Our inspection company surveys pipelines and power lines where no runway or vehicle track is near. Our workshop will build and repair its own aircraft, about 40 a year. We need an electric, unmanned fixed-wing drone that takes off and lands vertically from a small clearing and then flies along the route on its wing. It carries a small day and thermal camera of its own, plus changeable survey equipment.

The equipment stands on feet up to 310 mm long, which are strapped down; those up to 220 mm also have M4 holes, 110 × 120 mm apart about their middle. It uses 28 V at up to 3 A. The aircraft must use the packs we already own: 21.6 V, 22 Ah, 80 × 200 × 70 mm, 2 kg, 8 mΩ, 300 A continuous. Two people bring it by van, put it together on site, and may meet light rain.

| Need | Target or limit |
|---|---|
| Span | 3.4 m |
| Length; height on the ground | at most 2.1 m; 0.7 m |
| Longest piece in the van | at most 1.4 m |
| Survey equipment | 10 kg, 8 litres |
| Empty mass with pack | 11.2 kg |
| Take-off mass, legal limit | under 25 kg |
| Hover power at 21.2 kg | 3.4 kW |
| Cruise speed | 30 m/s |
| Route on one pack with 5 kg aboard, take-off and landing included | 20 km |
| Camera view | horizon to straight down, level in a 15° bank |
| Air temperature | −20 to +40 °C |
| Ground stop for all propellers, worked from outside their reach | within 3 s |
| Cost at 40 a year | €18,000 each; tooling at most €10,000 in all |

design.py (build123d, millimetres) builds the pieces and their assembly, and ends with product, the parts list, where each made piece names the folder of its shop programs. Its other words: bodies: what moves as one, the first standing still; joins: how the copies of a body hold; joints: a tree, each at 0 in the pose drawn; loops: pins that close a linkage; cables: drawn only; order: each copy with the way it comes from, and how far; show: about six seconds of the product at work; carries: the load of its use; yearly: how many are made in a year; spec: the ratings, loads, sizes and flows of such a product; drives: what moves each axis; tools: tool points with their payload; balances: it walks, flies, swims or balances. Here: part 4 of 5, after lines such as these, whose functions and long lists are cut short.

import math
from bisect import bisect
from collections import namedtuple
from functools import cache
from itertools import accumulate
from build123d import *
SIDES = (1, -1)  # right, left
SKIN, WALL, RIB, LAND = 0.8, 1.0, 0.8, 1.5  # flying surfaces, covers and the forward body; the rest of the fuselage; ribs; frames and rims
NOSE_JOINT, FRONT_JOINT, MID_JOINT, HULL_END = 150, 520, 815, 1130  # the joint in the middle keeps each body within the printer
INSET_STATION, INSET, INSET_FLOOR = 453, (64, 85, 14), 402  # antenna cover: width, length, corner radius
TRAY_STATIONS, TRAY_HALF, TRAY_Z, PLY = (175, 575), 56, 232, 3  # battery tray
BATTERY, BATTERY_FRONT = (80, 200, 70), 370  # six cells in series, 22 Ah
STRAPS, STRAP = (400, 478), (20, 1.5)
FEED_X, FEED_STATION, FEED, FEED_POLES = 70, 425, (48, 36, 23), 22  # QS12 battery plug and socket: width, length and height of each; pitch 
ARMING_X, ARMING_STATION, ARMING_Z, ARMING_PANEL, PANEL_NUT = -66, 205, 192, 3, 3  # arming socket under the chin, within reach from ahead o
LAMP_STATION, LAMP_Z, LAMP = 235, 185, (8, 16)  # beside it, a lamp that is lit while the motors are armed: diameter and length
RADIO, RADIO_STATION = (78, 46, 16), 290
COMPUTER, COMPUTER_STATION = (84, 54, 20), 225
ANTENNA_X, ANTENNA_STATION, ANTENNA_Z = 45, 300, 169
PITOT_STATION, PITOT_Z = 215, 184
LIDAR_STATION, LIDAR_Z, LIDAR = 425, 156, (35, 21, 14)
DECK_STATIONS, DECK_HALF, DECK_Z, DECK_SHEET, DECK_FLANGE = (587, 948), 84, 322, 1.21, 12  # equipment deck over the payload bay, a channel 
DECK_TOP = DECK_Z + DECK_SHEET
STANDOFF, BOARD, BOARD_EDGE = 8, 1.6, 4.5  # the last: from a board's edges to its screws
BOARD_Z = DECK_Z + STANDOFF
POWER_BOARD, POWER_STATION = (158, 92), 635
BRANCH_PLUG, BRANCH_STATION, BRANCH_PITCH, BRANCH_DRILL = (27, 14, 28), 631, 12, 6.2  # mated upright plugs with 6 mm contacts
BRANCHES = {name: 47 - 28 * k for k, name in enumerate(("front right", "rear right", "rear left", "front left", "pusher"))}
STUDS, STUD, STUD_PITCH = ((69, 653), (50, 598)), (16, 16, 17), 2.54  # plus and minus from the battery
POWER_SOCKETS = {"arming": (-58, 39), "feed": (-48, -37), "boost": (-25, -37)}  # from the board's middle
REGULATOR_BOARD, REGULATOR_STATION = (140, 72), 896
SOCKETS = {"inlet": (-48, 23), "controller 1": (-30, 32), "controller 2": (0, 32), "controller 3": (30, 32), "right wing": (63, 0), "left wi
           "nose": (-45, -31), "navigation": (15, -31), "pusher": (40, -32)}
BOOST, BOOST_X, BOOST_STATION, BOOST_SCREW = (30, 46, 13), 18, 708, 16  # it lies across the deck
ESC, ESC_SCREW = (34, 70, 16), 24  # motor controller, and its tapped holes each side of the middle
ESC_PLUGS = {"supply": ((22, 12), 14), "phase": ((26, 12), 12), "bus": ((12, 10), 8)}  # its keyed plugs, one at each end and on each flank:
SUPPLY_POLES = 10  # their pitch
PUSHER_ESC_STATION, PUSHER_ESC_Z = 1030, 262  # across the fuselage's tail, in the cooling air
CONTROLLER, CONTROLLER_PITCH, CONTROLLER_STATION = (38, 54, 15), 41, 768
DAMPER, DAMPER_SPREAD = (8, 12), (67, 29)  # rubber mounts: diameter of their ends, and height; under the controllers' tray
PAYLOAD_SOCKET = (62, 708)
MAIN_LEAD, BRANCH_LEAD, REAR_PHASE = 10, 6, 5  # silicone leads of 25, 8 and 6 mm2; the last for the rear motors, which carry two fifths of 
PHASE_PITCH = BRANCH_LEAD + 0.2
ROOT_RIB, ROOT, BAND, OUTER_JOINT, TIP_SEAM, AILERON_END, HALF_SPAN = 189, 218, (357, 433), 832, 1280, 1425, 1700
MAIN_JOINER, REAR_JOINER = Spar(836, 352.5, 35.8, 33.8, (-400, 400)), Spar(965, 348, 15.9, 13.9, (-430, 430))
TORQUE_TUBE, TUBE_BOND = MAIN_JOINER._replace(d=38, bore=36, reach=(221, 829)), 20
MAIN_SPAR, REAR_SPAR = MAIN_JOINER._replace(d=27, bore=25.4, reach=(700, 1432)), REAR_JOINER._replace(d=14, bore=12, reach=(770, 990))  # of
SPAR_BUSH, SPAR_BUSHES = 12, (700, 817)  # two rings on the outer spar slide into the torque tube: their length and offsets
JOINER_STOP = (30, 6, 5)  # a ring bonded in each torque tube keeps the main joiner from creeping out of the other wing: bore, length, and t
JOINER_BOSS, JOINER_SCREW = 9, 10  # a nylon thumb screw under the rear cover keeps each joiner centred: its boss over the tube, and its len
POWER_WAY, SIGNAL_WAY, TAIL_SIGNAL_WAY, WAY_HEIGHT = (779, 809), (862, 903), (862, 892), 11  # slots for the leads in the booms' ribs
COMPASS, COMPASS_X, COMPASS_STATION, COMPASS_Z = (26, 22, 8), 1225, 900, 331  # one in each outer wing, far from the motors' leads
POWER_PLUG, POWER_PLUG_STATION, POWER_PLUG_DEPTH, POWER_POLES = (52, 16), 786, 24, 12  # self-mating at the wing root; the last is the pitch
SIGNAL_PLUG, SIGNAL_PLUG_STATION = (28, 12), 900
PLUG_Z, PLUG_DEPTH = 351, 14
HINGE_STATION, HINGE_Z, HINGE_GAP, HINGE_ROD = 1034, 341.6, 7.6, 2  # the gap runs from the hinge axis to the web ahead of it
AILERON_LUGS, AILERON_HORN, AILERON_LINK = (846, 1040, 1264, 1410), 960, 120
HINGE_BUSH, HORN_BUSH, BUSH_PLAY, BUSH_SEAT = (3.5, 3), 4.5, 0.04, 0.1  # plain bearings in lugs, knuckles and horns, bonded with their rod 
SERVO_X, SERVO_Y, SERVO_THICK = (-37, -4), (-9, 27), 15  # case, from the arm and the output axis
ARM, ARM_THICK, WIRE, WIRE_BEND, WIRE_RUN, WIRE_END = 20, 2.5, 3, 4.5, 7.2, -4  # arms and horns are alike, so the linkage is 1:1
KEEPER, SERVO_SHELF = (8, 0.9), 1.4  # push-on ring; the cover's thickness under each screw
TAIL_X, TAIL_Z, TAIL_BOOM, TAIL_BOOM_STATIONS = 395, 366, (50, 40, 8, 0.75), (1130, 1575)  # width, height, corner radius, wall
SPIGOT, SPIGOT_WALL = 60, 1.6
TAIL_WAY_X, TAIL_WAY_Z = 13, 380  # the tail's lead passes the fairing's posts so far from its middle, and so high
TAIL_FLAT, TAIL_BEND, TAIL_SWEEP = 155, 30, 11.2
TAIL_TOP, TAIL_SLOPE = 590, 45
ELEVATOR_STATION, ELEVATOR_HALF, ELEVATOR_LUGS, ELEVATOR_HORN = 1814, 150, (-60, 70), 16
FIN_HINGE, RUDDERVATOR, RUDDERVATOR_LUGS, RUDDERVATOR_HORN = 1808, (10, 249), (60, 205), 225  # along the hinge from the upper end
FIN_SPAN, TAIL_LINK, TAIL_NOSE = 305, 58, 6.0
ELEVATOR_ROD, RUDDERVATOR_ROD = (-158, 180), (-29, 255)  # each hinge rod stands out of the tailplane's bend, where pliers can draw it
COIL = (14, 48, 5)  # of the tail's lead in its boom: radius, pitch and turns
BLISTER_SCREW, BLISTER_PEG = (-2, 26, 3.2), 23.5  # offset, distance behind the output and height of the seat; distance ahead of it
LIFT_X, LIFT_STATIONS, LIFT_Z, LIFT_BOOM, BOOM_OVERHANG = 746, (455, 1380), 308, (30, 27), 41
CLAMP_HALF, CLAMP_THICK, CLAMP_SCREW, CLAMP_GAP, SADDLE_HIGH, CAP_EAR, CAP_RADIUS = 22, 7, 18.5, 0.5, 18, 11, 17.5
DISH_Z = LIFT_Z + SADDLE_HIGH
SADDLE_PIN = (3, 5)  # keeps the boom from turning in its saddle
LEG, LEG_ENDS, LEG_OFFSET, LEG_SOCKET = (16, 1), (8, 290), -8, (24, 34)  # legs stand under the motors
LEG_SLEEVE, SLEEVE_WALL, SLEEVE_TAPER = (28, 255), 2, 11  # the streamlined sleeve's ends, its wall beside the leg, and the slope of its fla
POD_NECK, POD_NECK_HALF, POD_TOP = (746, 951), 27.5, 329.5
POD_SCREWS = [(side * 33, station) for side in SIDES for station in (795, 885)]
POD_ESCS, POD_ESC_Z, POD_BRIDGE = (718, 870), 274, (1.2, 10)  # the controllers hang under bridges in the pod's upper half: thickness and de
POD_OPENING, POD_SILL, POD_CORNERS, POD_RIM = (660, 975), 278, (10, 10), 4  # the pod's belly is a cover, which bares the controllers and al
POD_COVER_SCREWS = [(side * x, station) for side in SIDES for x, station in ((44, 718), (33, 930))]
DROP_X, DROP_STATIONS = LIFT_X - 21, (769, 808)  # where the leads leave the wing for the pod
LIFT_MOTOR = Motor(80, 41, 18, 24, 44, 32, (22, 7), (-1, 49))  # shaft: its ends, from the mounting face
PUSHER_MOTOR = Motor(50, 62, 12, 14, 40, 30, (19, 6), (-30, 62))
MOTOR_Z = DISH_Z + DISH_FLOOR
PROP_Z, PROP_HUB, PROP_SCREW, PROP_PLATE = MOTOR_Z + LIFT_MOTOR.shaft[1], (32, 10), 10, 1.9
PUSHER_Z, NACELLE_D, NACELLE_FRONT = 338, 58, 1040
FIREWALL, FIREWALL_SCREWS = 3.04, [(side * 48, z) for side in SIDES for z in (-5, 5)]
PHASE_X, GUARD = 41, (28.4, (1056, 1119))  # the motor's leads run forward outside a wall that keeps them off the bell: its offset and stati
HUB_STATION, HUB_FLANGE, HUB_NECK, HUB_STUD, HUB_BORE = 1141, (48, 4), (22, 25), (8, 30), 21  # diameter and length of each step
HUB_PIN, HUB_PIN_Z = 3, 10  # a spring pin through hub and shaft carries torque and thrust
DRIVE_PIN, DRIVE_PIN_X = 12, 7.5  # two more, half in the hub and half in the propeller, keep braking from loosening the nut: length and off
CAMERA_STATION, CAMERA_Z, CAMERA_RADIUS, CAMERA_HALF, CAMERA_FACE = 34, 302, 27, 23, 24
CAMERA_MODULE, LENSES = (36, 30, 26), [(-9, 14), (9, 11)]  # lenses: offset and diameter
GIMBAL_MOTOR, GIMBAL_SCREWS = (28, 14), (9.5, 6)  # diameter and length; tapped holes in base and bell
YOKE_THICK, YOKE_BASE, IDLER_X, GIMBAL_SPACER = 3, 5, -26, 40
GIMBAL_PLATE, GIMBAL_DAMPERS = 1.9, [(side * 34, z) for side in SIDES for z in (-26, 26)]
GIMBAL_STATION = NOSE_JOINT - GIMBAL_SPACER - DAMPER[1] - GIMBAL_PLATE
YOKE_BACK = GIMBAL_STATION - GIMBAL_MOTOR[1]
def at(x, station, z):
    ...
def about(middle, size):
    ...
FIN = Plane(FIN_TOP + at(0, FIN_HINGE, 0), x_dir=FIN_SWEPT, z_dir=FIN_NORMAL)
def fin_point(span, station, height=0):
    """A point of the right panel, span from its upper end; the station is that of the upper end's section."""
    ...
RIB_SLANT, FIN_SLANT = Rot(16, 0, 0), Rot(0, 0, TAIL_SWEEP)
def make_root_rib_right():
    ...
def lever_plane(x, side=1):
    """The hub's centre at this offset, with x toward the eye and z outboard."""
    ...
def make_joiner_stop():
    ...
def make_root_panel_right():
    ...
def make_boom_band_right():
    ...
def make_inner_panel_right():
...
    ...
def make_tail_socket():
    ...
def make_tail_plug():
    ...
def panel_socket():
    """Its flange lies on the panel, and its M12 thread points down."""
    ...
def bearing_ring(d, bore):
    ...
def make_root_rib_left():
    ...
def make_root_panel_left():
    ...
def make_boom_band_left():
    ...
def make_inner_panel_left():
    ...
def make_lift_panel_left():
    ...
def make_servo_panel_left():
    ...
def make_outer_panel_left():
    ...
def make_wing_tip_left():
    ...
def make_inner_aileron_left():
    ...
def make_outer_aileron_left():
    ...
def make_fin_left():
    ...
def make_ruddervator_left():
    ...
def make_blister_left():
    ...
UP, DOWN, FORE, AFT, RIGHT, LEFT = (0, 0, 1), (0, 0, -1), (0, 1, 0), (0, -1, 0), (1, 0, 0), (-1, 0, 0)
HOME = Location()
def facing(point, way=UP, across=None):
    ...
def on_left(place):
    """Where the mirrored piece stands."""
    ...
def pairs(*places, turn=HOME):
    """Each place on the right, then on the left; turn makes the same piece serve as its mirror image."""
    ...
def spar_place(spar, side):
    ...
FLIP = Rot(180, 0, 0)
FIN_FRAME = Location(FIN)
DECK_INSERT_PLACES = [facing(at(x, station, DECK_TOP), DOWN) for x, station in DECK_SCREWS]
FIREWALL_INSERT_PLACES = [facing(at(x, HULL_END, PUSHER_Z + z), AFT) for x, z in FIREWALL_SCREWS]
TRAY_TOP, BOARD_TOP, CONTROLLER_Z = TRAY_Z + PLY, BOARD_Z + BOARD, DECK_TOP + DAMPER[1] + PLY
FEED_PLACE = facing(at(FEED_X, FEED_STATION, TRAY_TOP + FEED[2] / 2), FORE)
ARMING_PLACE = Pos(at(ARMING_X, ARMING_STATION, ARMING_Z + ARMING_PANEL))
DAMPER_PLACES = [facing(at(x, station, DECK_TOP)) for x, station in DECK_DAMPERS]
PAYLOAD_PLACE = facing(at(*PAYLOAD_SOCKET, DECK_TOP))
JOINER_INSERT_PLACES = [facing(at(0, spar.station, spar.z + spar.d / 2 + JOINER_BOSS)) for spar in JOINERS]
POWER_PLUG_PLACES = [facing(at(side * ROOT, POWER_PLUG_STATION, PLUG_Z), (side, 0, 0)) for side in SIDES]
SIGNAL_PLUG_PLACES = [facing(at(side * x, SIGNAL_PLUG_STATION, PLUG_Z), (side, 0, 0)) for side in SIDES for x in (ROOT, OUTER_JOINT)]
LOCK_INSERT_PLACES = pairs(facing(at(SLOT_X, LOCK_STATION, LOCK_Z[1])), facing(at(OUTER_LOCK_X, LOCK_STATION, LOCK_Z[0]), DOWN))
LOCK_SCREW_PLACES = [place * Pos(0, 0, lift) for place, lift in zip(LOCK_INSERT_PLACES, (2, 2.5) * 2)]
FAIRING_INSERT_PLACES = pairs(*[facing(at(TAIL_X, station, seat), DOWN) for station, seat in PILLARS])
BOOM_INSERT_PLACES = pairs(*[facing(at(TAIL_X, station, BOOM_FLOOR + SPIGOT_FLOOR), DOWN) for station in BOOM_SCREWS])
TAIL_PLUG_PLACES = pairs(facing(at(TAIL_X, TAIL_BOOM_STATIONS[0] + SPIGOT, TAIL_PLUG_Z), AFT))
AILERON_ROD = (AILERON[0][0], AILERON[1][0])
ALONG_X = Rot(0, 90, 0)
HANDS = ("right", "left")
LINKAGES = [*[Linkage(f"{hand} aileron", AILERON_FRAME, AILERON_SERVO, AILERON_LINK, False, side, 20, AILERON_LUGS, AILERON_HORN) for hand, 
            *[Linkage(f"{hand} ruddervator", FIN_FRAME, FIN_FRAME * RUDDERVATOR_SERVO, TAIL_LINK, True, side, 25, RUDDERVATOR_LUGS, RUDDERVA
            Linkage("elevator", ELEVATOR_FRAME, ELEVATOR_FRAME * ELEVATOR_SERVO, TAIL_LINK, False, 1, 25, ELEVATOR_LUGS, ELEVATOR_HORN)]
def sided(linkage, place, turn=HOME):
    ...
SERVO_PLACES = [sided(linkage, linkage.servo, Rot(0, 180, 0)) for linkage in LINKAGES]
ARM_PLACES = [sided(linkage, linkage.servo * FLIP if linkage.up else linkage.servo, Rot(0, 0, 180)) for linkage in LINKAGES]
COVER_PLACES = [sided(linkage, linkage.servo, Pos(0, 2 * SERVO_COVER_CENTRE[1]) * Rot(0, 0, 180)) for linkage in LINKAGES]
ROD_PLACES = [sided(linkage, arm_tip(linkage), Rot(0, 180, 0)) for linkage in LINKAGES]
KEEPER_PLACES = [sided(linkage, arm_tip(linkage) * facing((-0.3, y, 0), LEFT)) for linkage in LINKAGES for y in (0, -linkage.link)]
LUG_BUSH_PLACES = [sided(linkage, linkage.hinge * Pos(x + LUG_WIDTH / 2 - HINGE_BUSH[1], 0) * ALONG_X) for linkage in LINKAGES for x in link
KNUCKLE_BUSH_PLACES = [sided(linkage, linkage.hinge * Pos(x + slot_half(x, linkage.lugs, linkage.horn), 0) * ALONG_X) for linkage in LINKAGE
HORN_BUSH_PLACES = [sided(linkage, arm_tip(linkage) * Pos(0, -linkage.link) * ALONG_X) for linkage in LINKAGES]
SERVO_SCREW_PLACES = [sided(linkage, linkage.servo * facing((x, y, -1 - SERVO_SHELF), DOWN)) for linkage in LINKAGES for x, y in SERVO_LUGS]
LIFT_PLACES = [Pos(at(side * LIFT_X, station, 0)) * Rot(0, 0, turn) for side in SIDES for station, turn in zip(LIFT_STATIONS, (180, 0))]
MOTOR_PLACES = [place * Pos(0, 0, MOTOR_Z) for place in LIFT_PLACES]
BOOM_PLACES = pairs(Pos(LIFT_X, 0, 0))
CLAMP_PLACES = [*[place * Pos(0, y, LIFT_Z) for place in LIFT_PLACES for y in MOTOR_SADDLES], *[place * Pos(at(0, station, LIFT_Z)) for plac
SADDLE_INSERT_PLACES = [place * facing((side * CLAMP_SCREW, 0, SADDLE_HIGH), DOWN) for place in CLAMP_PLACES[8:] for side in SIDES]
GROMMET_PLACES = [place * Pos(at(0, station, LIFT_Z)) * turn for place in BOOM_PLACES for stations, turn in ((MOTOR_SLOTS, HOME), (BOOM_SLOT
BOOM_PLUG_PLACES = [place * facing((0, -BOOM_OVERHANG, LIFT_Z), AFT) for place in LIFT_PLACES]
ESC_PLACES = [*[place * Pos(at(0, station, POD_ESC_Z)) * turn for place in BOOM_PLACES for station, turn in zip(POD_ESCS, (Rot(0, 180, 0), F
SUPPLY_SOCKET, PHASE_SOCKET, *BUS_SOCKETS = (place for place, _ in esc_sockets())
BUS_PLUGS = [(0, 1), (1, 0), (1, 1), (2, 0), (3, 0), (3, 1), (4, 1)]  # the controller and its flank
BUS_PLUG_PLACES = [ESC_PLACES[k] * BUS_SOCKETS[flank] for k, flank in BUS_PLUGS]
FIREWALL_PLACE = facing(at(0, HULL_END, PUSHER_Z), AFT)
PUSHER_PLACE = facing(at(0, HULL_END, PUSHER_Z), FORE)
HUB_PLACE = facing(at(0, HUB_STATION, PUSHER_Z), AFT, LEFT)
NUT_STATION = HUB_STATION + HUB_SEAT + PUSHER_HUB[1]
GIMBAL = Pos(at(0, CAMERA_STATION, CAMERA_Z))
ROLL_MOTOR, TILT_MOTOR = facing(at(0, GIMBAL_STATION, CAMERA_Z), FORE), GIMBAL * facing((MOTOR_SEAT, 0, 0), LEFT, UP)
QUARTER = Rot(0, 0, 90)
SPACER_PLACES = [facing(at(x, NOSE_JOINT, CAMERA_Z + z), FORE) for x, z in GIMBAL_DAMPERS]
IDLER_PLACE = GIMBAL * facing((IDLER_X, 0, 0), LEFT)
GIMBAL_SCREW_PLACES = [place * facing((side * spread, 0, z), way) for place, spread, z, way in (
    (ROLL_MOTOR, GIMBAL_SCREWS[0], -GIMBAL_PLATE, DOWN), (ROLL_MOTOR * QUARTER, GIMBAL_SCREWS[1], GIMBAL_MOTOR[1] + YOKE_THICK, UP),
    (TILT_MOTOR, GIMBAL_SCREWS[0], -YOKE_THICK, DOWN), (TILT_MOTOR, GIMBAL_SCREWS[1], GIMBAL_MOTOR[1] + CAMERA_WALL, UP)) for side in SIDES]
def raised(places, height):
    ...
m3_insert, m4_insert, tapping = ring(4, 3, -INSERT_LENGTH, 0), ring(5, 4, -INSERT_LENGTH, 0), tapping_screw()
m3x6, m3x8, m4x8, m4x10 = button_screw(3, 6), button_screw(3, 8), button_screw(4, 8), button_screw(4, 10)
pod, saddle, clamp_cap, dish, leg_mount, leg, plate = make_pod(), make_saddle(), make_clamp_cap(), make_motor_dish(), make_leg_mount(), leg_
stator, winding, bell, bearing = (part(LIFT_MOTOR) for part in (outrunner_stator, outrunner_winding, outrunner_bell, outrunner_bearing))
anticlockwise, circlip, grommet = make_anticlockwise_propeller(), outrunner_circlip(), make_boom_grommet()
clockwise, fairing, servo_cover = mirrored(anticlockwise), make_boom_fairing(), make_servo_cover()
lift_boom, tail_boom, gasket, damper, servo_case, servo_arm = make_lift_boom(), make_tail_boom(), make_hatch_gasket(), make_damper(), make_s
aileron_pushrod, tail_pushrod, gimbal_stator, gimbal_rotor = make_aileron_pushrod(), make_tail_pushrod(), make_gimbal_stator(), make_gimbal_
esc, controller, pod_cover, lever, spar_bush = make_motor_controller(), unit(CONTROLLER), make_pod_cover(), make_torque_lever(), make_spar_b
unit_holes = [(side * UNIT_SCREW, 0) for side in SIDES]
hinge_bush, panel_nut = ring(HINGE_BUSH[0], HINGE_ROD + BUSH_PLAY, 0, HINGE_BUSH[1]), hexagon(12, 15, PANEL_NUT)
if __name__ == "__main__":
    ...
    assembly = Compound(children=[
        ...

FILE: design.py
        Pos(at(0, BATTERY_FRONT, TRAY_TOP)) * make_battery(),  # Battery-1
        *[Pos(at(0, station, TRAY_TOP)) * make_strap() for station in STRAPS],  # Battery strap
        FEED_PLACE * make_battery_socket(),  # Battery socket-1
        FEED_PLACE * plug(FEED[::2], FEED[1]),  # Battery plug-1
        ARMING_PLACE * panel_socket(),  # Arming socket-1
        ARMING_PLACE * Pos(0, 0, -ARMING_PANEL) * FLIP * panel_nut,  # Arming socket nut-1
        ARMING_PLACE * Pos(0, 0, -14) * FLIP * make_arming_plug(),  # Arming plug-1
        Pos(at(ARMING_X, LAMP_STATION, LAMP_Z)) * make_lamp(),  # Armed lamp-1
        Pos(at(0, COMPUTER_STATION, TRAY_TOP)) * unit(COMPUTER, unit_holes, fins=12),  # Mission computer-1
        Pos(at(0, RADIO_STATION, TRAY_TOP)) * unit(RADIO, unit_holes, fins=10),  # Mesh radio-1
        *[facing(at(x, station, TRAY_Z), DOWN) * m3x8 for x, station in TRAY_UNIT_SCREWS],  # Avionics screw

        Pos(0, 0, DECK_Z) * make_equipment_deck(),  # Equipment deck-1
        *[place * m3_insert for place in DECK_INSERT_PLACES],  # Deck insert
        *[place * m3x8 for place in raised(DECK_INSERT_PLACES, DECK_SHEET)],  # Deck screw
        *[Pos(at(x, station, DECK_Z)) * ring(CLINCH_HOLE, 3, 0, STANDOFF) for x, station in BOARD_SCREWS],  # Standoff
        Pos(at(0, POWER_STATION, BOARD_Z)) * make_power_board(),  # Power board-1
        Pos(at(0, REGULATOR_STATION, BOARD_Z)) * make_regulator_board(),  # Regulator board-1
        *[Pos(at(x, station, BOARD_TOP)) * m3x6 for x, station in BOARD_SCREWS],  # Board screw
        *[Pos(at(x, BRANCH_STATION, BOARD_TOP)) * unit(BRANCH_PLUG, radius=1) for x in BRANCHES.values()],  # Branch plug
        *[Pos(at(x, station, BOARD_TOP)) * unit(STUD, radius=1) for x, station in STUDS],  # Power terminal
        Pos(at(BOOST_X, BOOST_STATION, DECK_TOP)) * QUARTER * unit(BOOST, [(0, way * BOOST_SCREW) for way in SIDES], fins=5),  # Payload converter-1
        *[facing(at(x, station, DECK_Z), DOWN) * m3x6 for x, station in DECK_UNIT_SCREWS],  # Deck unit screw
        PAYLOAD_PLACE * panel_socket(),  # Payload socket-1
        PAYLOAD_PLACE * Pos(0, 0, -DECK_SHEET) * FLIP * panel_nut,  # Payload socket nut-1
        *[place * FLIP * turned((1.5, -0.9), (2.1, -0.9), (2.1, 0), (3.15, 0), (3.15, 1.5), (1.5, 1.5)) for place in raised(DAMPER_PLACES, -DECK_SHEET)],  # Clinch nut
        *[place * make_tray_damper() for place in DAMPER_PLACES],  # Tray damper
        Pos(at(0, CONTROLLER_STATION, CONTROLLER_Z - PLY)) * make_controller_tray(),  # Controller tray-1
        *[place * m3x6 for place in raised(DAMPER_PLACES, DAMPER[1] + PLY)],  # Controller tray screw
        *[Pos(at(k * CONTROLLER_PITCH, CONTROLLER_STATION, CONTROLLER_Z)) * controller for k in (-1, 0, 1)],  # Flight controller

        spar_place(MAIN_JOINER, 1) * spar_tube(MAIN_JOINER),  # Main joiner-1
        spar_place(REAR_JOINER, 1) * spar_tube(REAR_JOINER),  # Rear joiner-1
        *[place * m4_insert for place in JOINER_INSERT_PLACES],  # Joiner insert
        *[place * make_thumb_screw() for place in raised(JOINER_INSERT_PLACES, JOINER_SCREW - JOINER_BOSS)],  # Joiner screw
        *[spar_place(MAIN_SPAR, side) * spar_tube(MAIN_SPAR) for side in SIDES],  # Main spar
        *[Location(lever_plane(x, side)) * spar_bush for side in SIDES for x in SPAR_BUSHES],  # Spar bush
        *[spar_place(TORQUE_TUBE, side) * spar_tube(TORQUE_TUBE) for side in SIDES],  # Torque tube
        *[Location(lever_plane(TORQUE_TUBE.reach[0], side)) * lever for side in SIDES],  # Torque lever
        *[Location(lever_plane(MAIN_JOINER.reach[1] + JOINER_STOP[2], side)) * make_joiner_stop() for side in SIDES],  # Joiner stop
        *[spar_place(REAR_SPAR, side) * spar_tube(REAR_SPAR) for side in SIDES],  # Rear spar
        RIB_SLANT.inverse() * make_root_rib_right(),  # Root rib right-1
        HOME * make_root_panel_right(),  # Root panel right-1
        HOME * make_boom_band_right(),  # Boom band right-1
        HOME * make_inner_panel_right(),  # Inner panel right-1
        HOME * make_lift_panel_right(),  # Lift panel right-1
        HOME * make_servo_panel_right(),  # Servo panel right-1
        HOME * make_outer_panel_right(),  # Outer panel right-1
        HOME * make_wing_tip_right(),  # Wing tip right-1
        AILERON_FRAME * make_inner_aileron_right(),  # Inner aileron right-1
        AILERON_FRAME * make_outer_aileron_right(),  # Outer aileron right-1
        RIB_SLANT.inverse() * make_root_rib_left(),  # Root rib left-1
        HOME * make_root_panel_left(),  # Root panel left-1
        HOME * make_boom_band_left(),  # Boom band left-1
        HOME * make_inner_panel_left(),  # Inner panel left-1
        HOME * make_lift_panel_left(),  # Lift panel left-1
        HOME * make_servo_panel_left(),  # Servo panel left-1
        HOME * make_outer_panel_left(),  # Outer panel left-1
        HOME * make_wing_tip_left(),  # Wing tip left-1
        AILERON_FRAME * make_inner_aileron_left(),  # Inner aileron left-1
        AILERON_FRAME * make_outer_aileron_left(),  # Outer aileron left-1
        *[place * hinge_rod(AILERON_ROD) for place in pairs(AILERON_FRAME * Pos(AILERON_ROD[0], 0) * ALONG_X)],  # Aileron hinge rod
        *[place * m4_insert for place in LOCK_INSERT_PLACES],  # Lock insert
        *[place * m4x8 for place in LOCK_SCREW_PLACES],  # Lock screw
        *[place * socket(POWER_PLUG, POWER_PLUG_DEPTH) for place in POWER_PLUG_PLACES],  # Wing power socket
        *[place * plug(POWER_PLUG, POWER_PLUG_DEPTH) for place in POWER_PLUG_PLACES],  # Wing power plug
        *[place * socket(SIGNAL_PLUG, PLUG_DEPTH) for place in SIGNAL_PLUG_PLACES],  # Wing signal socket
        *[place * plug(SIGNAL_PLUG, PLUG_DEPTH) for place in SIGNAL_PLUG_PLACES],  # Wing signal plug
        *[Pos(at(side * COMPASS_X, COMPASS_STATION, COMPASS_Z)) * unit(COMPASS) for side in SIDES],  # Compass

        *[Pos((side - 1) * TAIL_X, 0, 0) * fairing for side in SIDES],  # Boom fairing
        *[place * m4_insert for place in FAIRING_INSERT_PLACES],  # Fairing insert
        *[place * m4x10 for place in raised(FAIRING_INSERT_PLACES, 4)],  # Fairing screw
        *[place * tail_boom for place in (HOME, Pos(-2 * TAIL_X, 0, 0))],  # Tail boom
        *[place * m4_insert for place in BOOM_INSERT_PLACES],  # Tail boom insert
        *[place * button_screw(4, 6) for place in raised(BOOM_INSERT_PLACES, SPIGOT_FLOOR)],  # Tail boom screw
        *[place * make_tail_socket() for place in TAIL_PLUG_PLACES],  # Tail socket
        *[place * make_tail_plug() for place in TAIL_PLUG_PLACES],  # Tail plug
        FIN_FRAME * FIN_SLANT.inverse() * make_fin_right(),  # Fin right-1
        FIN_FRAME * make_ruddervator_right(),  # Ruddervator right-1
        FIN_FRAME * BLISTER_FRAME * make_blister_right(),  # Blister right-1
        on_left(FIN_FRAME * FIN_SLANT.inverse()) * make_fin_left(),  # Fin left-1
        on_left(FIN_FRAME) * make_ruddervator_left(),  # Ruddervator left-1
        on_left(FIN_FRAME * BLISTER_FRAME) * make_blister_left(),  # Blister left-1
        *[place * tapping for place in pairs(FIN_FRAME * BLISTER_FRAME * Pos(at(*BLISTER_SCREW)))],  # Blister screw
        *[place * hinge_rod(RUDDERVATOR_ROD) for place in pairs(FIN_FRAME * Pos(RUDDERVATOR_ROD[0], 0) * ALONG_X)],  # Ruddervator hinge rod
        ELEVATOR_FRAME * make_tailplane(),  # Tailplane-1
        ELEVATOR_FRAME * make_elevator(),  # Elevator-1
        ELEVATOR_FRAME * Pos(ELEVATOR_ROD[0], 0) * ALONG_X * hinge_rod(ELEVATOR_ROD),  # Elevator hinge rod-1

        *[place * servo_case for place in SERVO_PLACES],  # Servo case
        *[place * servo_arm for place in ARM_PLACES],  # Servo arm
        *[place * servo_cover for place in COVER_PLACES],  # Servo cover
        *[place * tapping for place in SERVO_SCREW_PLACES],  # Servo screw
        *[place * aileron_pushrod for place in ROD_PLACES[:2]],  # Aileron pushrod
        *[place * tail_pushrod for place in ROD_PLACES[2:]],  # Tail pushrod
        *[place * ring(KEEPER[0], WIRE - 0.09, 0, KEEPER[1]) for place in KEEPER_PLACES],  # Rod keeper
        *[place * hinge_bush for place in LUG_BUSH_PLACES],  # Lug bush
        *[place * hinge_bush for place in KNUCKLE_BUSH_PLACES],  # Knuckle bush
        *[place * ring(HORN_BUSH, WIRE + BUSH_PLAY, 0, ARM_THICK) for place in HORN_BUSH_PLACES],  # Horn bush

        *[place * Pos(0, 0, LIFT_Z) * lift_boom for place in BOOM_PLACES],  # Lift boom
        *[place * make_boom_plug() for place in BOOM_PLUG_PLACES],  # Boom plug
        *[place * grommet for place in GROMMET_PLACES],  # Boom grommet
        *[place * Pos(at(0, station, DISH_Z)) * ring(SADDLE_PIN[0] + 0.04, SADDLE_PIN[0] - 1.2, -SADDLE_PIN[1], 0) for place in BOOM_PLACES for station in PINNED_SADDLES],  # Saddle pin
        *[place * Rot(90, 0, 0) * saddle for place in CLAMP_PLACES],  # Saddle
        *[place * Rot(90, 0, 0) * clamp_cap for place in CLAMP_PLACES],  # Clamp cap
        *[place * facing((side * CLAMP_SCREW, 0, -CAP_EAR), DOWN) * cap_screw(3, 35) for place in CLAMP_PLACES for side in SIDES],  # Clamp screw
        *[place * m3_insert for place in SADDLE_INSERT_PLACES],  # Saddle insert
        *[place * dish for place in raised(LIFT_PLACES, DISH_Z)],  # Motor dish
        *[place * stator for place in MOTOR_PLACES],  # Lift stator
        *[place * winding for place in MOTOR_PLACES],  # Lift winding
        *[place * Pos(0, 0, z) * bearing for place in MOTOR_PLACES for z in bearing_seats(LIFT_MOTOR)],  # Lift bearing
        *[place * bell for place in MOTOR_PLACES],  # Lift bell
        *[place * circlip for place in MOTOR_PLACES],  # Lift circlip
        *[place * facing((x, y, DISH_Z), DOWN) * m4x8 for place in LIFT_PLACES for x, y in motor_screws(LIFT_MOTOR)],  # Lift motor screw
        *[place * anticlockwise for place in raised(LIFT_PLACES[::3], PROP_Z)],  # Anticlockwise propeller
        *[place * clockwise for place in raised(LIFT_PLACES[1:3], PROP_Z)],  # Clockwise propeller
        *[place * plate for place in raised(LIFT_PLACES, PROP_Z + PROP_HUB[1])],  # Propeller plate
        *[place * Pos(side * PROP_SCREW, 0, PROP_Z + PROP_HUB[1] + PROP_PLATE) * cap_screw(3, 20) for place in LIFT_PLACES for side in SIDES],  # Propeller screw
        *[place * leg_mount for place in raised(LIFT_PLACES, LIFT_Z)],  # Leg mount
        *[place * Pos(0, LEG_OFFSET, LEG_ENDS[0]) * leg for place in LIFT_PLACES],  # Leg
        *[Pos((place * Pos(0, LEG_OFFSET, LEG_SLEEVE[0])).position) * make_leg_sleeve() for place in LIFT_PLACES],  # Leg sleeve
        *[place * Pos(0, LEG_OFFSET, 0) * make_foot() for place in LIFT_PLACES],  # Foot
        *[place * pod for place in BOOM_PLACES],  # Pod
        *[place * facing(at(x, station, POD_TOP - 2), DOWN) * tapping for place in BOOM_PLACES for x, station in POD_SCREWS],  # Pod screw
        *[place * esc for place in ESC_PLACES],  # Motor controller
        *[place * facing((0, way * ESC_SCREW, -3), DOWN) * m3x8 for place in ESC_PLACES for way in SIDES],  # Motor controller screw
        *[place * SUPPLY_SOCKET * plug(*ESC_PLUGS["supply"]) for place in ESC_PLACES],  # Supply plug
        *[place * PHASE_SOCKET * plug(*ESC_PLUGS["phase"]) for place in ESC_PLACES],  # Phase plug
        *[place * plug(*ESC_PLUGS["bus"]) for place in BUS_PLUG_PLACES],  # Bus plug
        *[place * pod_cover for place in BOOM_PLACES],  # Pod cover
        *[place * facing(at(x, station, POD_SILL - 2), DOWN) * tapping for place in BOOM_PLACES for x, station in POD_COVER_SCREWS],  # Pod cover screw

        FIREWALL_PLACE * make_firewall(),  # Firewall-1
        *[place * m3_insert for place in FIREWALL_INSERT_PLACES],  # Firewall insert
        *[place * m3x8 for place in raised(FIREWALL_INSERT_PLACES, FIREWALL)],  # Firewall screw
        PUSHER_PLACE * outrunner_stator(PUSHER_MOTOR),  # Pusher stator-1
        PUSHER_PLACE * outrunner_winding(PUSHER_MOTOR),  # Pusher winding-1
        *[PUSHER_PLACE * Pos(0, 0, z) * outrunner_bearing(PUSHER_MOTOR) for z in bearing_seats(PUSHER_MOTOR)],  # Pusher bearing
        PUSHER_PLACE * outrunner_bell(PUSHER_MOTOR),  # Pusher bell-1
        PUSHER_PLACE * circlip,  # Pusher circlip-1
        *[FIREWALL_PLACE * Pos(x, y, FIREWALL) * m4x8 for x, y in motor_screws(PUSHER_MOTOR)],  # Pusher motor screw
        HUB_PLACE * make_drive_hub(),  # Drive hub-1
        HUB_PLACE * facing((0, 0, HUB_PIN_Z), FORE) * ring(HUB_PIN + 0.04, HUB_PIN - 1.2, *about(0, HUB_NECK[0])),  # Hub pin-1
        *[HUB_PLACE * Pos(side * DRIVE_PIN_X, 0, HUB_SEAT) * ring(HUB_PIN + 0.04, HUB_PIN - 1.2, *about(0, DRIVE_PIN)) for side in SIDES],  # Drive pin
        facing(at(0, NUT_STATION, PUSHER_Z), FORE) * make_pusher_propeller(),  # Pusher propeller-1
        facing(at(0, NUT_STATION, PUSHER_Z), AFT) * make_spinner_nut(),  # Spinner nut-1

        *[place * make_spacer() for place in SPACER_PLACES],  # Gimbal spacer
        *[place * FLIP * m3x8 for place in raised(SPACER_PLACES, -LAND)],  # Spacer screw
        *[place * damper for place in raised(SPACER_PLACES, GIMBAL_SPACER)],  # Gimbal damper
        ROLL_MOTOR * FLIP * make_gimbal_plate(),  # Gimbal plate-1
        ROLL_MOTOR * FLIP * turned((2.5, 0), (4.2, 0), (4.2, GIMBAL_PLATE), (5, GIMBAL_PLATE), (5, GIMBAL_PLATE + 1.2), (2.5, GIMBAL_PLATE + 1.2)),  # Cable bush-1
        *[place * m3x6 for place in raised(SPACER_PLACES, NOSE_JOINT - GIMBAL_STATION)],  # Gimbal plate screw
        *[place * gimbal_stator for place in (ROLL_MOTOR, TILT_MOTOR)],  # Gimbal stator
        *[place * gimbal_rotor for place in (ROLL_MOTOR * QUARTER, TILT_MOTOR)],  # Gimbal rotor
        *[place * cap_screw(2, 5) for place in GIMBAL_SCREW_PLACES[:2] + GIMBAL_SCREW_PLACES[6:]],  # Short gimbal screw
        *[place * cap_screw(2, 6) for place in GIMBAL_SCREW_PLACES[2:6]],  # Yoke screw
        GIMBAL * make_yoke(),  # Yoke-1
        IDLER_PLACE * bearing_ring(IDLER[1], 5.3),  # Idler outer ring-1
        IDLER_PLACE * bearing_ring(5.2, IDLER[0]),  # Idler inner ring-1
        IDLER_PLACE * Pos(0, 0, IDLER[2]) * button_screw(3, 10),  # Idler screw-1
        GIMBAL * make_camera_shell(),  # Camera shell-1
        GIMBAL * facing((LID_X, 0, 0), LEFT) * make_camera_lid(),  # Camera lid-1
        GIMBAL * make_camera_module(),  # Camera module-1
    ])


# ---------------------------------------------------------------- cables

BEND = 3.2  # radius of a bend, in diameters
RED, GREY_LEAD, BLUE = "red rubber", "grey rubber", "blue rubber"
SOCKET_Z, UNDER_Z, BRANCH_Z, OVER_Z = BOARD_TOP + 2.6, 329, 381, 387  # leads leave a socket that lies flat; pass under sleeve and tray; run aft from the branch plugs; pass over all


def xyz(point):
    return [round(value, 3) for value in Vector(point)]

def lead(d, corners, finish="black rubber", side=1, bodies=None):
    """A cable along straight runs from corner to corner. A corner is a point, or an offset, a station and a height; side mirrors it."""
    points = [corner if isinstance(corner, Vector) else at(*corner) for corner in corners]
    points = [Vector(side * point.X, point.Y, point.Z) for point in points]
    ways = [(b - a).normalized() for a, b in zip(points, points[1:])]
    bodies = bodies or ["airframe"] * len(points)
    through = [(bodies[0], points[0], ways[0])]
    for body, corner, before, after in zip(bodies[1:], points[1:], ways, ways[1:]):
        reach = BEND * d * math.tan(math.radians(before.get_angle(after)) / 2)
        through += [(body, corner - before * reach, before), (body, corner + after * reach, after)]
    through.append((bodies[-1], points[-1], ways[-1]))
    return {"d": d, "finish": finish, "through": [[body, xyz(point), xyz(way)] for body, point, way in through]}


def outlet(name, *heights):
    """Points over a socket of either board."""
    station, (x, y) = (REGULATOR_STATION, SOCKETS[name]) if name in SOCKETS else (POWER_STATION, POWER_SOCKETS[name])
    return [(x, station - y, z) for z in heights]


def supply_leads():
    """Plus and minus run side by side from the battery to its plug, and from the socket to the power board's studs."""
    z, level, socket_top, leads = TRAY_TOP + FEED[2] / 2, BOARD_TOP + 9, ARMING_Z + ARMING_PANEL + 12, []
    for pole, (stud_x, stud), (x, turn), finish in zip(about(FEED_X, -FEED_POLES), STUDS, ((-24, 322), (-12, 335)), (RED, "black rubber")):
        leads += [lead(MAIN_LEAD, [(x, BATTERY_FRONT, 262), (x, turn, 262), (pole, turn, z), (pole, FEED_STATION - FEED[1], z)], finish),
                  lead(MAIN_LEAD, [(pole, FEED_STATION + FEED[1], z), (pole, 486, z), (stud_x, 560, level), (stud_x, stud - STUD[1] / 2, level)], finish)]
    (feed_x, feed_station, _), (boost_x, *_), boost_z = *outlet("feed", SOCKET_Z), *outlet("boost", SOCKET_Z), DECK_TOP + BOOST[2] / 2
    return [*leads,
            lead(4, [(ARMING_X, ARMING_STATION, socket_top), (ARMING_X, ARMING_STATION, z), (-80, 250, z), (-80, 565, z), (-80, 565, 364), *outlet("arming", 364, BOARD_TOP)], RED),
            lead(2, [(ARMING_X, LAMP_STATION, LAMP_Z + LAMP[1]), (ARMING_X, LAMP_STATION, socket_top + 12), *[(ARMING_X, ARMING_STATION + 5, socket_top + rise) for rise in (12, 0)]], RED),
            lead(5, [(feed_x, feed_station, SOCKET_Z), (feed_x, 698, SOCKET_Z), (feed_x, 720, UNDER_Z), (feed_x, 832, UNDER_Z), (feed_x, 850, SOCKET_Z), *outlet("inlet", SOCKET_Z)]),
            lead(4, [*outlet("boost", SOCKET_Z), (boost_x, 690, SOCKET_Z), (boost_x, BOOST_STATION, boost_z), (BOOST_X - BOOST[1] / 2, BOOST_STATION, boost_z)]),
            lead(3.5, [(BOOST_X + BOOST[1] / 2, BOOST_STATION, boost_z), (PAYLOAD_SOCKET[0] - 8, BOOST_STATION, boost_z)])]


def branch_start(x):
    """Up from a branch plug."""
    return [(x, BRANCH_STATION, z) for z in (BOARD_TOP + BRANCH_PLUG[2], BRANCH_Z)]


POD_PLUG_Z = POD_ESC_Z - ESC[2] / 2
SUPPLY_END, PHASE_MIDDLE = ESC[1] / 2 + ESC_PLUGS["supply"][1], (ESC[1] + ESC_PLUGS["phase"][1]) / 2  # from a controller's middle to where the leads enter its plugs
BUS_MIDDLE = (ESC[0] + ESC_PLUGS["bus"][1]) / 2
PHASE_TOP, BUS_TOP = (ESC_PLUGS[kind][0][1] / 2 for kind in ("phase", "bus"))


def wing_power_leads(side):
    """Two pairs: from the power board to the root socket, and from the root plug to the motor controllers in the pod."""
    hand, esc_z, leads = HANDS[side < 0], POD_PLUG_Z, []
    pins = [x for end in ("front", "rear") for x in about(side * BRANCHES[f"{end} {hand}"], -BRANCH_PITCH)]
    for k, pin in enumerate(pins):
        pole, lane, finish = POWER_PLUG_STATION + POWER_POLES * (k - 1.5), sum(POWER_WAY) / 2 + 6.5 * (k - 1.5), (RED, "black rubber")[(k + (side < 0)) % 2]
        terminal, end = LIFT_X + (-1, 1, 1, -1)[k] * SUPPLY_POLES / 2, POD_ESCS[0] + SUPPLY_END if k < 2 else POD_ESCS[1] - SUPPLY_END
        turn = end + (1 if k < 2 else -1) * (21.3, 24.5, 24.5, 21.3)[k]
        leads += [lead(BRANCH_LEAD, [*branch_start(pin), (pin, pole, BRANCH_Z), (125, pole, PLUG_Z), (ROOT - POWER_PLUG_DEPTH, pole, PLUG_Z)], finish, side),
                  lead(BRANCH_LEAD, [(ROOT + POWER_PLUG_DEPTH, pole, PLUG_Z), (260, pole, PLUG_Z), (340, lane, PLUG_Z), (DROP_X, lane, PLUG_Z), (DROP_X, lane, 299), (terminal, turn, esc_z), (terminal, end, esc_z)], finish, side)]
    return leads


def lift_phase_leads(side):
    """Three for each motor: up from the controller's plug, along the inside of the boom and up through the dish."""
    z, leads = MOTOR_Z + 3.5, []
    for d, controller, motor, way in zip((BRANCH_LEAD, REAR_PHASE), POD_ESCS, LIFT_STATIONS, SIDES):
        for x in (-PHASE_PITCH, 0, PHASE_PITCH):
            start = [(controller - way * PHASE_MIDDLE, high) for high in (POD_PLUG_Z + PHASE_TOP, LIFT_Z)]
            end = [(motor + way * 45, LIFT_Z), (motor + way * 35.2, z), (motor + way * (math.sqrt((LIFT_MOTOR.base_d / 2) ** 2 - x * x) - 0.5), z)]
            leads.append(lead(d, [(LIFT_X + x, *corner) for corner in start + end], side=side))
    return leads


def pusher_leads():
    """The pair runs aft beside the deck, plus crossing under minus to reach the plug's rear pole; the phase leads run outside the guard, and turn in to the motor's base behind its bell."""
    z, base = PUSHER_ESC_Z + ESC[2] / 2, HULL_END - 3.7
    supply = [lead(BRANCH_LEAD, [*branch_start(pin), (pin + 4, dive, BRANCH_Z), (lane, dive + 54, UNDER_Z), (lane, 960, UNDER_Z), (x, station, z), (-SUPPLY_END, station, z)], finish)
              for pin, dive, lane, x, station, finish in zip(about(BRANCHES["pusher"], -BRANCH_PITCH), (688, 698), (-102, -94), (-76, -68), about(PUSHER_ESC_STATION, -SUPPLY_POLES), (RED, "black rubber"))]
    phases = [lead(BRANCH_LEAD, [(PHASE_MIDDLE, station, z + PHASE_TOP), (PHASE_X, station, PUSHER_Z + rise), (PHASE_X, base, PUSHER_Z + rise), (math.sqrt((PUSHER_MOTOR.base_d / 2) ** 2 - rise ** 2) - 0.2, base, PUSHER_Z + rise)])
              for station, rise in ((PUSHER_ESC_STATION + PHASE_PITCH * k, -PHASE_PITCH * k) for k in (-1, 0, 1))]
    command = lead(3, [*outlet("pusher", SOCKET_Z), (SOCKETS["pusher"][0], 980, SOCKET_Z), *[(0, PUSHER_ESC_STATION - BUS_MIDDLE, high) for high in (305, z + BUS_TOP)]], GREY_LEAD)
    return [*supply, *phases, command]


def bus_leads(side):
    """The servos' supplies and both CAN lines: to the wing root, the motor controllers, the aileron servo, the compass and the tail."""
    station, start, flank = SIGNAL_PLUG_STATION, ROOT + PLUG_DEPTH, ESC_PLUGS["bus"][0][0] / 2
    in_fin = lambda x, y: FIN.from_local_coords((x, y, 0))
    servo_y, servo_z, tail_end = TAIL_LINK + 18, HINGE_Z + 2, TAIL_BOOM_STATIONS[0] + SPIGOT
    # The coil in the boom pays out over 250, so that the tail's plug is mated in the open before the boom goes on
    radius, pitch, turns = COIL
    coil = [(TAIL_X + radius * (1, 1, -1, -1)[k % 4], 1236 + pitch * k / 4, TAIL_Z + radius * (-1, 1, 1, -1)[k % 4]) for k in range(4 * turns)]
    leads = [lead(6, [*outlet("right wing", BOARD_TOP, 376), (118, station, PLUG_Z), (ROOT - PLUG_DEPTH, station, PLUG_Z)], side=side),
             lead(5, [(start, station - 8, PLUG_Z), (255, station - 8, PLUG_Z), (310, 868, PLUG_Z), (DROP_X, 868, PLUG_Z), (DROP_X, 868, POD_PLUG_Z + BUS_TOP)], side=side),
             lead(4, [(LIFT_X + BUS_MIDDLE, POD_ESCS[1] - flank, POD_PLUG_Z), (LIFT_X + BUS_MIDDLE, POD_ESCS[0] + flank, POD_PLUG_Z)], side=side),
             lead(4, [(start, station, PLUG_Z), (270, station, PLUG_Z), (320, 886, PLUG_Z), (740, 886, PLUG_Z), (795, station, PLUG_Z), (OUTER_JOINT - PLUG_DEPTH, station, PLUG_Z)], side=side),
             lead(4, [(OUTER_JOINT + PLUG_DEPTH, station, PLUG_Z), (865, station, PLUG_Z), (895, station, servo_z), (AILERON_HORN + SERVO_X[0], station, servo_z)], side=side),
             lead(3, [(AILERON_HORN + SERVO_X[1], station, servo_z), (1000, station, servo_z), (1040, station, PLUG_Z), *[(COMPASS_X, COMPASS_STATION, z) for z in (PLUG_Z, COMPASS_Z + COMPASS[2])]], side=side),
             lead(4, [(start, station + 8, PLUG_Z), (255, station + 8, PLUG_Z), (305, 926, PLUG_Z), (TAIL_X - TAIL_WAY_X, 926, PLUG_Z),
                      *[(TAIL_X - TAIL_WAY_X, behind, TAIL_WAY_Z) for behind in (942, 1040)], (TAIL_X, 1130, TAIL_PLUG_Z), (TAIL_X, tail_end - 10, TAIL_PLUG_Z)], side=side),
             lead(4, [(TAIL_X, tail_end + TAIL_PLUG[1], TAIL_PLUG_Z), (TAIL_X, 1216, TAIL_PLUG_Z), *coil, (TAIL_X, 1488, TAIL_PLUG_Z), (TAIL_X, 1660, TAIL_PLUG_Z),
                      in_fin(300, servo_y), in_fin(RUDDERVATOR_HORN + SERVO_X[1], servo_y)], side=side)]
    if side > 0:  # the elevator's cores go on from the right ruddervator's servo
        knee, behind = fin_point(-TAIL_BEND * math.tan(math.radians(TAIL_SLOPE / 2)), FIN_HINGE - servo_y / math.cos(math.radians(TAIL_SWEEP))), ELEVATOR_STATION - servo_y
        leads.append(lead(3, [in_fin(RUDDERVATOR_HORN + SERVO_X[0], servo_y), knee, (100, behind, TAIL_TOP), (ELEVATOR_HORN + SERVO_X[1], behind, TAIL_TOP)]))
    return leads


def controller_lead(k):
    x, station, z = outlet(f"controller {k}", SOCKET_Z)[0]
    rear, high = CONTROLLER_STATION + CONTROLLER[1] / 2, CONTROLLER_Z + CONTROLLER[2] / 2
    return lead(4, [(x, station, z), (x, 854, z), (x, 840, UNDER_Z), (x, 818, UNDER_Z), (x, 804, high), (x, rear, high)], GREY_LEAD)


def avionics_leads():
    z, flank, radio_rear = TRAY_TOP + 10, COMPUTER[0] / 2, RADIO_STATION + RADIO[1] / 2
    hatch_loop = [(x, station, OVER_Z) for x, station in ((SOCKETS["navigation"][0], 596), (55, 596), (55, 564), (-35, 564), (-35, 532), (55, 532), (55, 500), (0, 500))]  # slack, to lay the hatch aside
    return [*map(controller_lead, (1, 2, 3)),
            lead(4, [(flank, 212, z), (70, 212, z), (102, 280, z), (102, 490, z), (102, 580, 333), (102, PAYLOAD_SOCKET[1], 333), (96, PAYLOAD_SOCKET[1], 364), (*PAYLOAD_SOCKET, 364), (*PAYLOAD_SOCKET, DECK_TOP + 12)], BLUE),
            lead(5, [*outlet("nose", BOARD_TOP, OVER_Z), (SOCKETS["nose"][0], 620, OVER_Z), (-62, 580, OVER_Z), (-62, 580, z), (-62, 238, z), (-flank, 238, z)], GREY_LEAD),
            lead(4, [*outlet("navigation", BOARD_TOP, OVER_Z), *hatch_loop, (0, INSET_STATION, OVER_Z), (0, INSET_STATION, INSET_FLOOR)], GREY_LEAD),
            lead(4, [(0, COMPUTER_STATION + COMPUTER[1] / 2, z - 2), (0, RADIO_STATION - RADIO[1] / 2, z - 2)], BLUE),
            # From the pack's thermistor, over the radio
            lead(2, [(-34, BATTERY_FRONT, 262), (-34, 259.5, 262), (-34, 259.5, z + 2), (-34, COMPUTER_STATION + COMPUTER[1] / 2, z + 2)], GREY_LEAD),
            *[lead(3, [(12, radio_rear, z - 2), (12, 330, z - 2), (12, 330, 205), (ANTENNA_X, ANTENNA_STATION, 205), (ANTENNA_X, ANTENNA_STATION, ANTENNA_Z + 12)], side=side) for side in SIDES],
            lead(3, [(0, LIDAR_STATION, LIDAR_Z + LIDAR[2]), (0, LIDAR_STATION, 204), (0, 236, 204), (0, 236, TRAY_TOP)], GREY_LEAD),
            lead(3, [(0, PITOT_STATION, PITOT_Z + 16), (0, PITOT_STATION, TRAY_TOP)], GREY_LEAD)]


def gimbal_leads():
    """To the roll motor, and through the hollow shafts to the tilt motor and the camera."""
    front, z, behind, radius = COMPUTER_STATION - COMPUTER[1] / 2, TRAY_TOP + 12, YOKE_BACK - 9.5, GIMBAL_MOTOR[0] / 2
    shaft = lambda x, high: [(x, front, z), (x, 180 - x, z), (0, 135 - x, high), (0, behind, high)]
    low, high = CAMERA_Z - 1.05, CAMERA_Z + 1.05
    return [lead(2, [(8, front, z), (8, 182, z), (0, 125, CAMERA_Z - 22), (0, GIMBAL_STATION - 2, CAMERA_Z - 22), (0, GIMBAL_STATION - 2, CAMERA_Z - radius)], GREY_LEAD),
            lead(2, [*shaft(0, low), (MOTOR_SEAT - 2, behind, low), (MOTOR_SEAT - 2, CAMERA_STATION + radius, low)], GREY_LEAD, bodies=["airframe"] * 3 + ["yoke"] * 3),
            lead(2, [*shaft(-8, high), (47.5, behind, high), (47.5, CAMERA_STATION, CAMERA_Z), (CAMERA_MODULE[0] / 2, CAMERA_STATION, CAMERA_Z)], GREY_LEAD, bodies=["airframe"] * 3 + ["yoke"] * 3 + ["camera"])]


# ---------------------------------------------------------------- the product

GREY, DARK, ANODISED, CARBON, BLACK = "#3c3c3e paint", "#2a2a2b paint", "#1e1e20 anodised aluminium", "#343436 plastic", "black plastic"
INNER_WING, OUTER_WING = ("Root panel", "Boom band", "Inner panel", "Lift panel"), ("Servo panel", "Outer panel", "Wing tip")
HANDED = ("Root rib", *INNER_WING, *OUTER_WING, "Inner aileron", "Outer aileron", "Fin", "Ruddervator", "Blister")
PRINTED = ["Nose cap", "Front body", "Mid body", "Rear body", "Hatch nose", "Hatch tail", "Antenna cover", "Rear cover", "Payload carrier", "Tailplane", "Elevator", "Pod", "Pod cover", "Leg mount",
           "Boom fairing", "Servo cover", "Yoke", "Camera shell", *[f"{name} {hand}" for name in HANDED for hand in HANDS]]
ROTORS = ("front right rotor", "rear right rotor", "front left rotor", "rear left rotor")
PROPELLERS = ("Anticlockwise propeller-1", "Clockwise propeller-1", "Clockwise propeller-2", "Anticlockwise propeller-2")
SURFACES = [["Inner aileron right-1", "Outer aileron right-1"], ["Inner aileron left-1", "Outer aileron left-1"], ["Ruddervator right-1"], ["Ruddervator left-1"], ["Elevator-1"]]
PUSHRODS = ("Aileron pushrod-1", "Aileron pushrod-2", "Tail pushrod-1", "Tail pushrod-2", "Tail pushrod-3")
HINGE_RODS = ("Aileron hinge rod-1", "Aileron hinge rod-2", "Ruddervator hinge rod-1", "Ruddervator hinge rod-2", "Elevator hinge rod-1")
HINGE_SEATS = [["Servo panel right-1", "Outer panel right-1"], ["Servo panel left-1", "Outer panel left-1"], ["Fin right-1"], ["Fin left-1"], ["Tailplane-1"]]
LIFT_UNIT = "brushless outrunner motor 80 mm, stator 71 x 20, 420 rpm/V, 13 mOhm, 22 V, 86 A continuous, 135 A peak"
PUSHER_UNIT = "brushless outrunner motor 50 mm, stator 41 x 41, cross-drilled shaft, 400 rpm/V, 22 V, 86 A continuous, 150 A peak"
LATCH_UNIT = "spring hatch latch, 3 mm bolt, 8 mm throw, with a rest that holds it open"
SERVO_UNIT, GIMBAL_UNIT = "digital CAN wing servo 15 mm, steel gears, 7.4 V 3 A", "gimbal motor 28 mm with hollow shaft, magnetic encoder and driver, 7.4 V 0.5 A"


def copies(name, count, group=0):
    """The names of a group of copies, the groups being counted from 0."""
    return [f"{name}-{count * group + k}" for k in range(1, count + 1)]


def made(name, material, finish, **more):
    return {name: {"folder": name.lower().replace(" ", "_"), "material": material, "finish": finish, **more}}


def bought(name, finish, material, grams, **more):
    return {"bought": name, "finish": finish, "material": material, "grams": grams, **more}


def thread(d, start, end, male=False, pitch=None):
    return {"male": male, "d": d, "pitch": pitch or {2: 0.4, 3: 0.5, 4: 0.7, 8: 1.25}[d], "from": list(start), "to": list(end)}


def tapped(d, spots, zs):
    return [thread(d, (x, y, zs[0]), (x, y, zs[1])) for x, y in spots]


def carbon_tube(d, bore, length, worked=""):
    return bought(f"carbon fibre {f'tube {d} x {bore}' if bore else f'rod {d}'}, {length:.0f} long{worked}", CARBON, "carbon fibre", round(1.55e-3 * math.pi / 4 * (d * d - bore * bore) * length))


def standard(size, *names):
    return {name: {"bought": size} for name in names}


def motor_pieces(name, unit_name, motor, grams, bell_threads=()):
    return {f"{name} stator": bought(unit_name, "blackened steel", "steel", grams[0], threads=tapped(4, motor_screws(motor), (0, 7))),
            f"{name} winding": bought(unit_name, "copper", "copper", grams[1]), f"{name} bearing": bought(unit_name, "steel", "steel", grams[2]),
            f"{name} bell": bought(unit_name, ANODISED, "aluminium", grams[3], threads=list(bell_threads)), f"{name} circlip": bought(unit_name, "blackened steel", "spring steel", 0.3)}


def put(names, way=UP, travel=40, **more):
    return {"put": [names] if isinstance(names, str) else list(names), "from": xyz(way), "travel": travel, **more}


def group(name, steps, way, travel):
    return [{"group": name, "steps": steps}, put("@" + name, way, travel)]


def motor_steps(name, k, way):
    """A motor as its maker sends it."""
    return [{"put": [f"{name} stator-{k + 1}", f"{name} winding-{k + 1}", *copies(f"{name} bearing", 2, k), f"{name} bell-{k + 1}", f"{name} circlip-{k + 1}"], "from": xyz(way), "travel": 70}]


def bushes(kind, k):
    """The names of one hinge's bushes."""
    first = sum(len(linkage.lugs) for linkage in LINKAGES[:k])
    return [f"{kind} bush-{first + n + 1}" for n in range(len(LINKAGES[k].lugs))]


def linkage_steps(k):
    frame = Plane(sided(LINKAGES[k], LINKAGES[k].servo))
    below, outward, aft = -frame.z_dir, frame.x_dir * LINKAGES[k].side, -frame.y_dir
    surface = [{"put": SURFACES[k][:1]}, *[put(name, outward, 10) for name in SURFACES[k][1:]], {"put": bushes("Knuckle", k), "path": [xyz(outward * -4), xyz(aft * -20)]}, put(f"Horn bush-{k + 1}", outward, 6)]
    return [{"put": bushes("Lug", k), "path": [xyz(outward * 4), xyz(aft * 20)]}, *group(LINKAGES[k].name + " surface", surface, aft, 40), put(HINGE_RODS[k], outward if k == 4 else -outward, 600),
            put([f"Servo case-{k + 1}", f"Servo arm-{k + 1}"], below, 45), put(f"Servo cover-{k + 1}", below, 25), put(copies("Servo screw", 2, k), below, 25),
            put(PUSHRODS[k], outward, 12), put(copies("Rod keeper", 2, k), -outward, 6)]


def clamp_steps(k):
    return [put(f"Clamp cap-{k + 1}", DOWN, 25), put(copies("Clamp screw", 2, k), DOWN, 40)]


def controller_plugs(k):
    """The names and places of one motor controller's plugs."""
    return [(f"Supply plug-{k + 1}", ESC_PLACES[k] * SUPPLY_SOCKET), (f"Phase plug-{k + 1}", ESC_PLACES[k] * PHASE_SOCKET),
            *[(f"Bus plug-{n + 1}", BUS_PLUG_PLACES[n]) for n, (controller, _) in enumerate(BUS_PLUGS) if controller == k]]


def plug_steps(k):
    """Each plug is offered from below, the pusher's through the payload bay, and pushed home."""
    way_in = [[0, 0, 30], [0, 130, 0], [0, 0, -200]] if k == 4 else [[0, 0, -40]]
    return [{"put": [name], "path": [xyz(Plane(place).z_dir * 8), *way_in]} for name, place in controller_plugs(k)]


def fuselage_steps():
    camera = [{"put": ["Camera shell-1"]}, put(["Gimbal stator-2", "Gimbal rotor-2"], RIGHT, 20), put(copies("Short gimbal screw", 2, 1), LEFT, 55), put("Camera module-1", LEFT, 50), put("Camera lid-1", LEFT, 10)]
    gimbal = [{"put": ["Gimbal plate-1"]}, put("Cable bush-1", AFT, 5), put(["Gimbal stator-1", "Gimbal rotor-1"], FORE, 20), put(copies("Short gimbal screw", 2), AFT, 10), put("Yoke-1", FORE, 20), put(copies("Yoke screw", 2), FORE, 10),
              put(["Idler outer ring-1", "Idler inner ring-1"], RIGHT, 8), *group("camera", camera, FORE, 50), put(copies("Yoke screw", 2, 1), RIGHT, 10), put("Idler screw-1", LEFT, 15)]
    tray = [{"put": ["Battery tray-1"]}, put(["Mission computer-1", "Mesh radio-1", "Battery socket-1"]), put(copies("Avionics screw", 6), DOWN, 15)]
    power = [{"put": ["Power board-1"]}, put([*copies("Branch plug", 5), *copies("Power terminal", 2)])]
    deck = [{"put": ["Equipment deck-1"]}, put(copies("Standoff", 8), DOWN, 12), put(copies("Clinch nut", 4), DOWN, 5), *group("power board", power, UP, 40), put("Regulator board-1"), put(copies("Board screw", 8)),
            put(["Payload converter-1", "Payload socket-1"]), put([*copies("Deck unit screw", 2), "Payload socket nut-1"], DOWN, 20),
            put(copies("Tray damper", 4)), put("Controller tray-1"), put(copies("Controller tray screw", 4)), put(copies("Flight controller", 3))]
    pusher = [{"put": ["Firewall-1"]}, *motor_steps("Pusher", 0, FORE), put(copies("Pusher motor screw", 4), AFT, 15)]
    return [{"put": ["Mid body-1"]}, put("Front body-1", FORE, 30), put("Rear body-1", AFT, 30),
            put([*copies("Deck insert", 4), *copies("Carrier insert", 4)], DOWN, 15), put(copies("Firewall insert", 4), AFT, 15), put([*copies("Cover insert", 2), *copies("Joiner insert", 2)], UP, 15),
            *[step for k, side in enumerate(SIDES) for step in (put(f"Root rib {HANDS[k]}-1", (side, 0, 0), 30), put([f"Wing power socket-{k + 1}", f"Wing signal socket-{2 * k + 1}"], (side, 0, 0), 30))],
            put(copies("Gimbal spacer", 4), FORE, 20), put(copies("Spacer screw", 4), AFT, 15), put(copies("Gimbal damper", 4), FORE, 15), *group("gimbal", gimbal, FORE, 40), put(copies("Gimbal plate screw", 4), FORE, 12),
            *group("nose", [{"put": ["Nose cap-1"]}, put(copies("Nose insert", 4), AFT, 15)], FORE, 160), put(copies("Nose screw", 4), AFT, 15),
            put([*copies("Radio antenna", 2), "Airspeed probe-1"], DOWN, 35), put("Armed lamp-1", DOWN, 20), put([*copies("Antenna nut", 2), "Rangefinder-1", "Arming socket-1"], UP, 25), put("Arming socket nut-1", DOWN, 15),
            *[put([f"Latch case-{k + 1}", f"Latch bolt-{k + 1}"], LEFT if k < 2 else RIGHT, 25) for k in range(4)],
            {"put": ["Motor controller-5"], "path": [[0, 110, 0], [0, 0, -120]]}, put(copies("Motor controller screw", 2, 4), DOWN, 40), *plug_steps(4),
            *group("tray", tray, UP, 220), put(copies("Tray screw", 6), UP, 20), *group("deck", deck, DOWN, 220), put(copies("Deck screw", 4), DOWN, 15),
            *group("pusher", pusher, AFT, 80), put(copies("Firewall screw", 4), AFT, 15), put("Drive hub-1", AFT, 30), put("Hub pin-1", DOWN, 25), put(copies("Drive pin", 2), AFT, 15),
            put(["Main joiner-1", "Rear joiner-1"], RIGHT, 670), put(copies("Joiner screw", 2), UP, 20)]
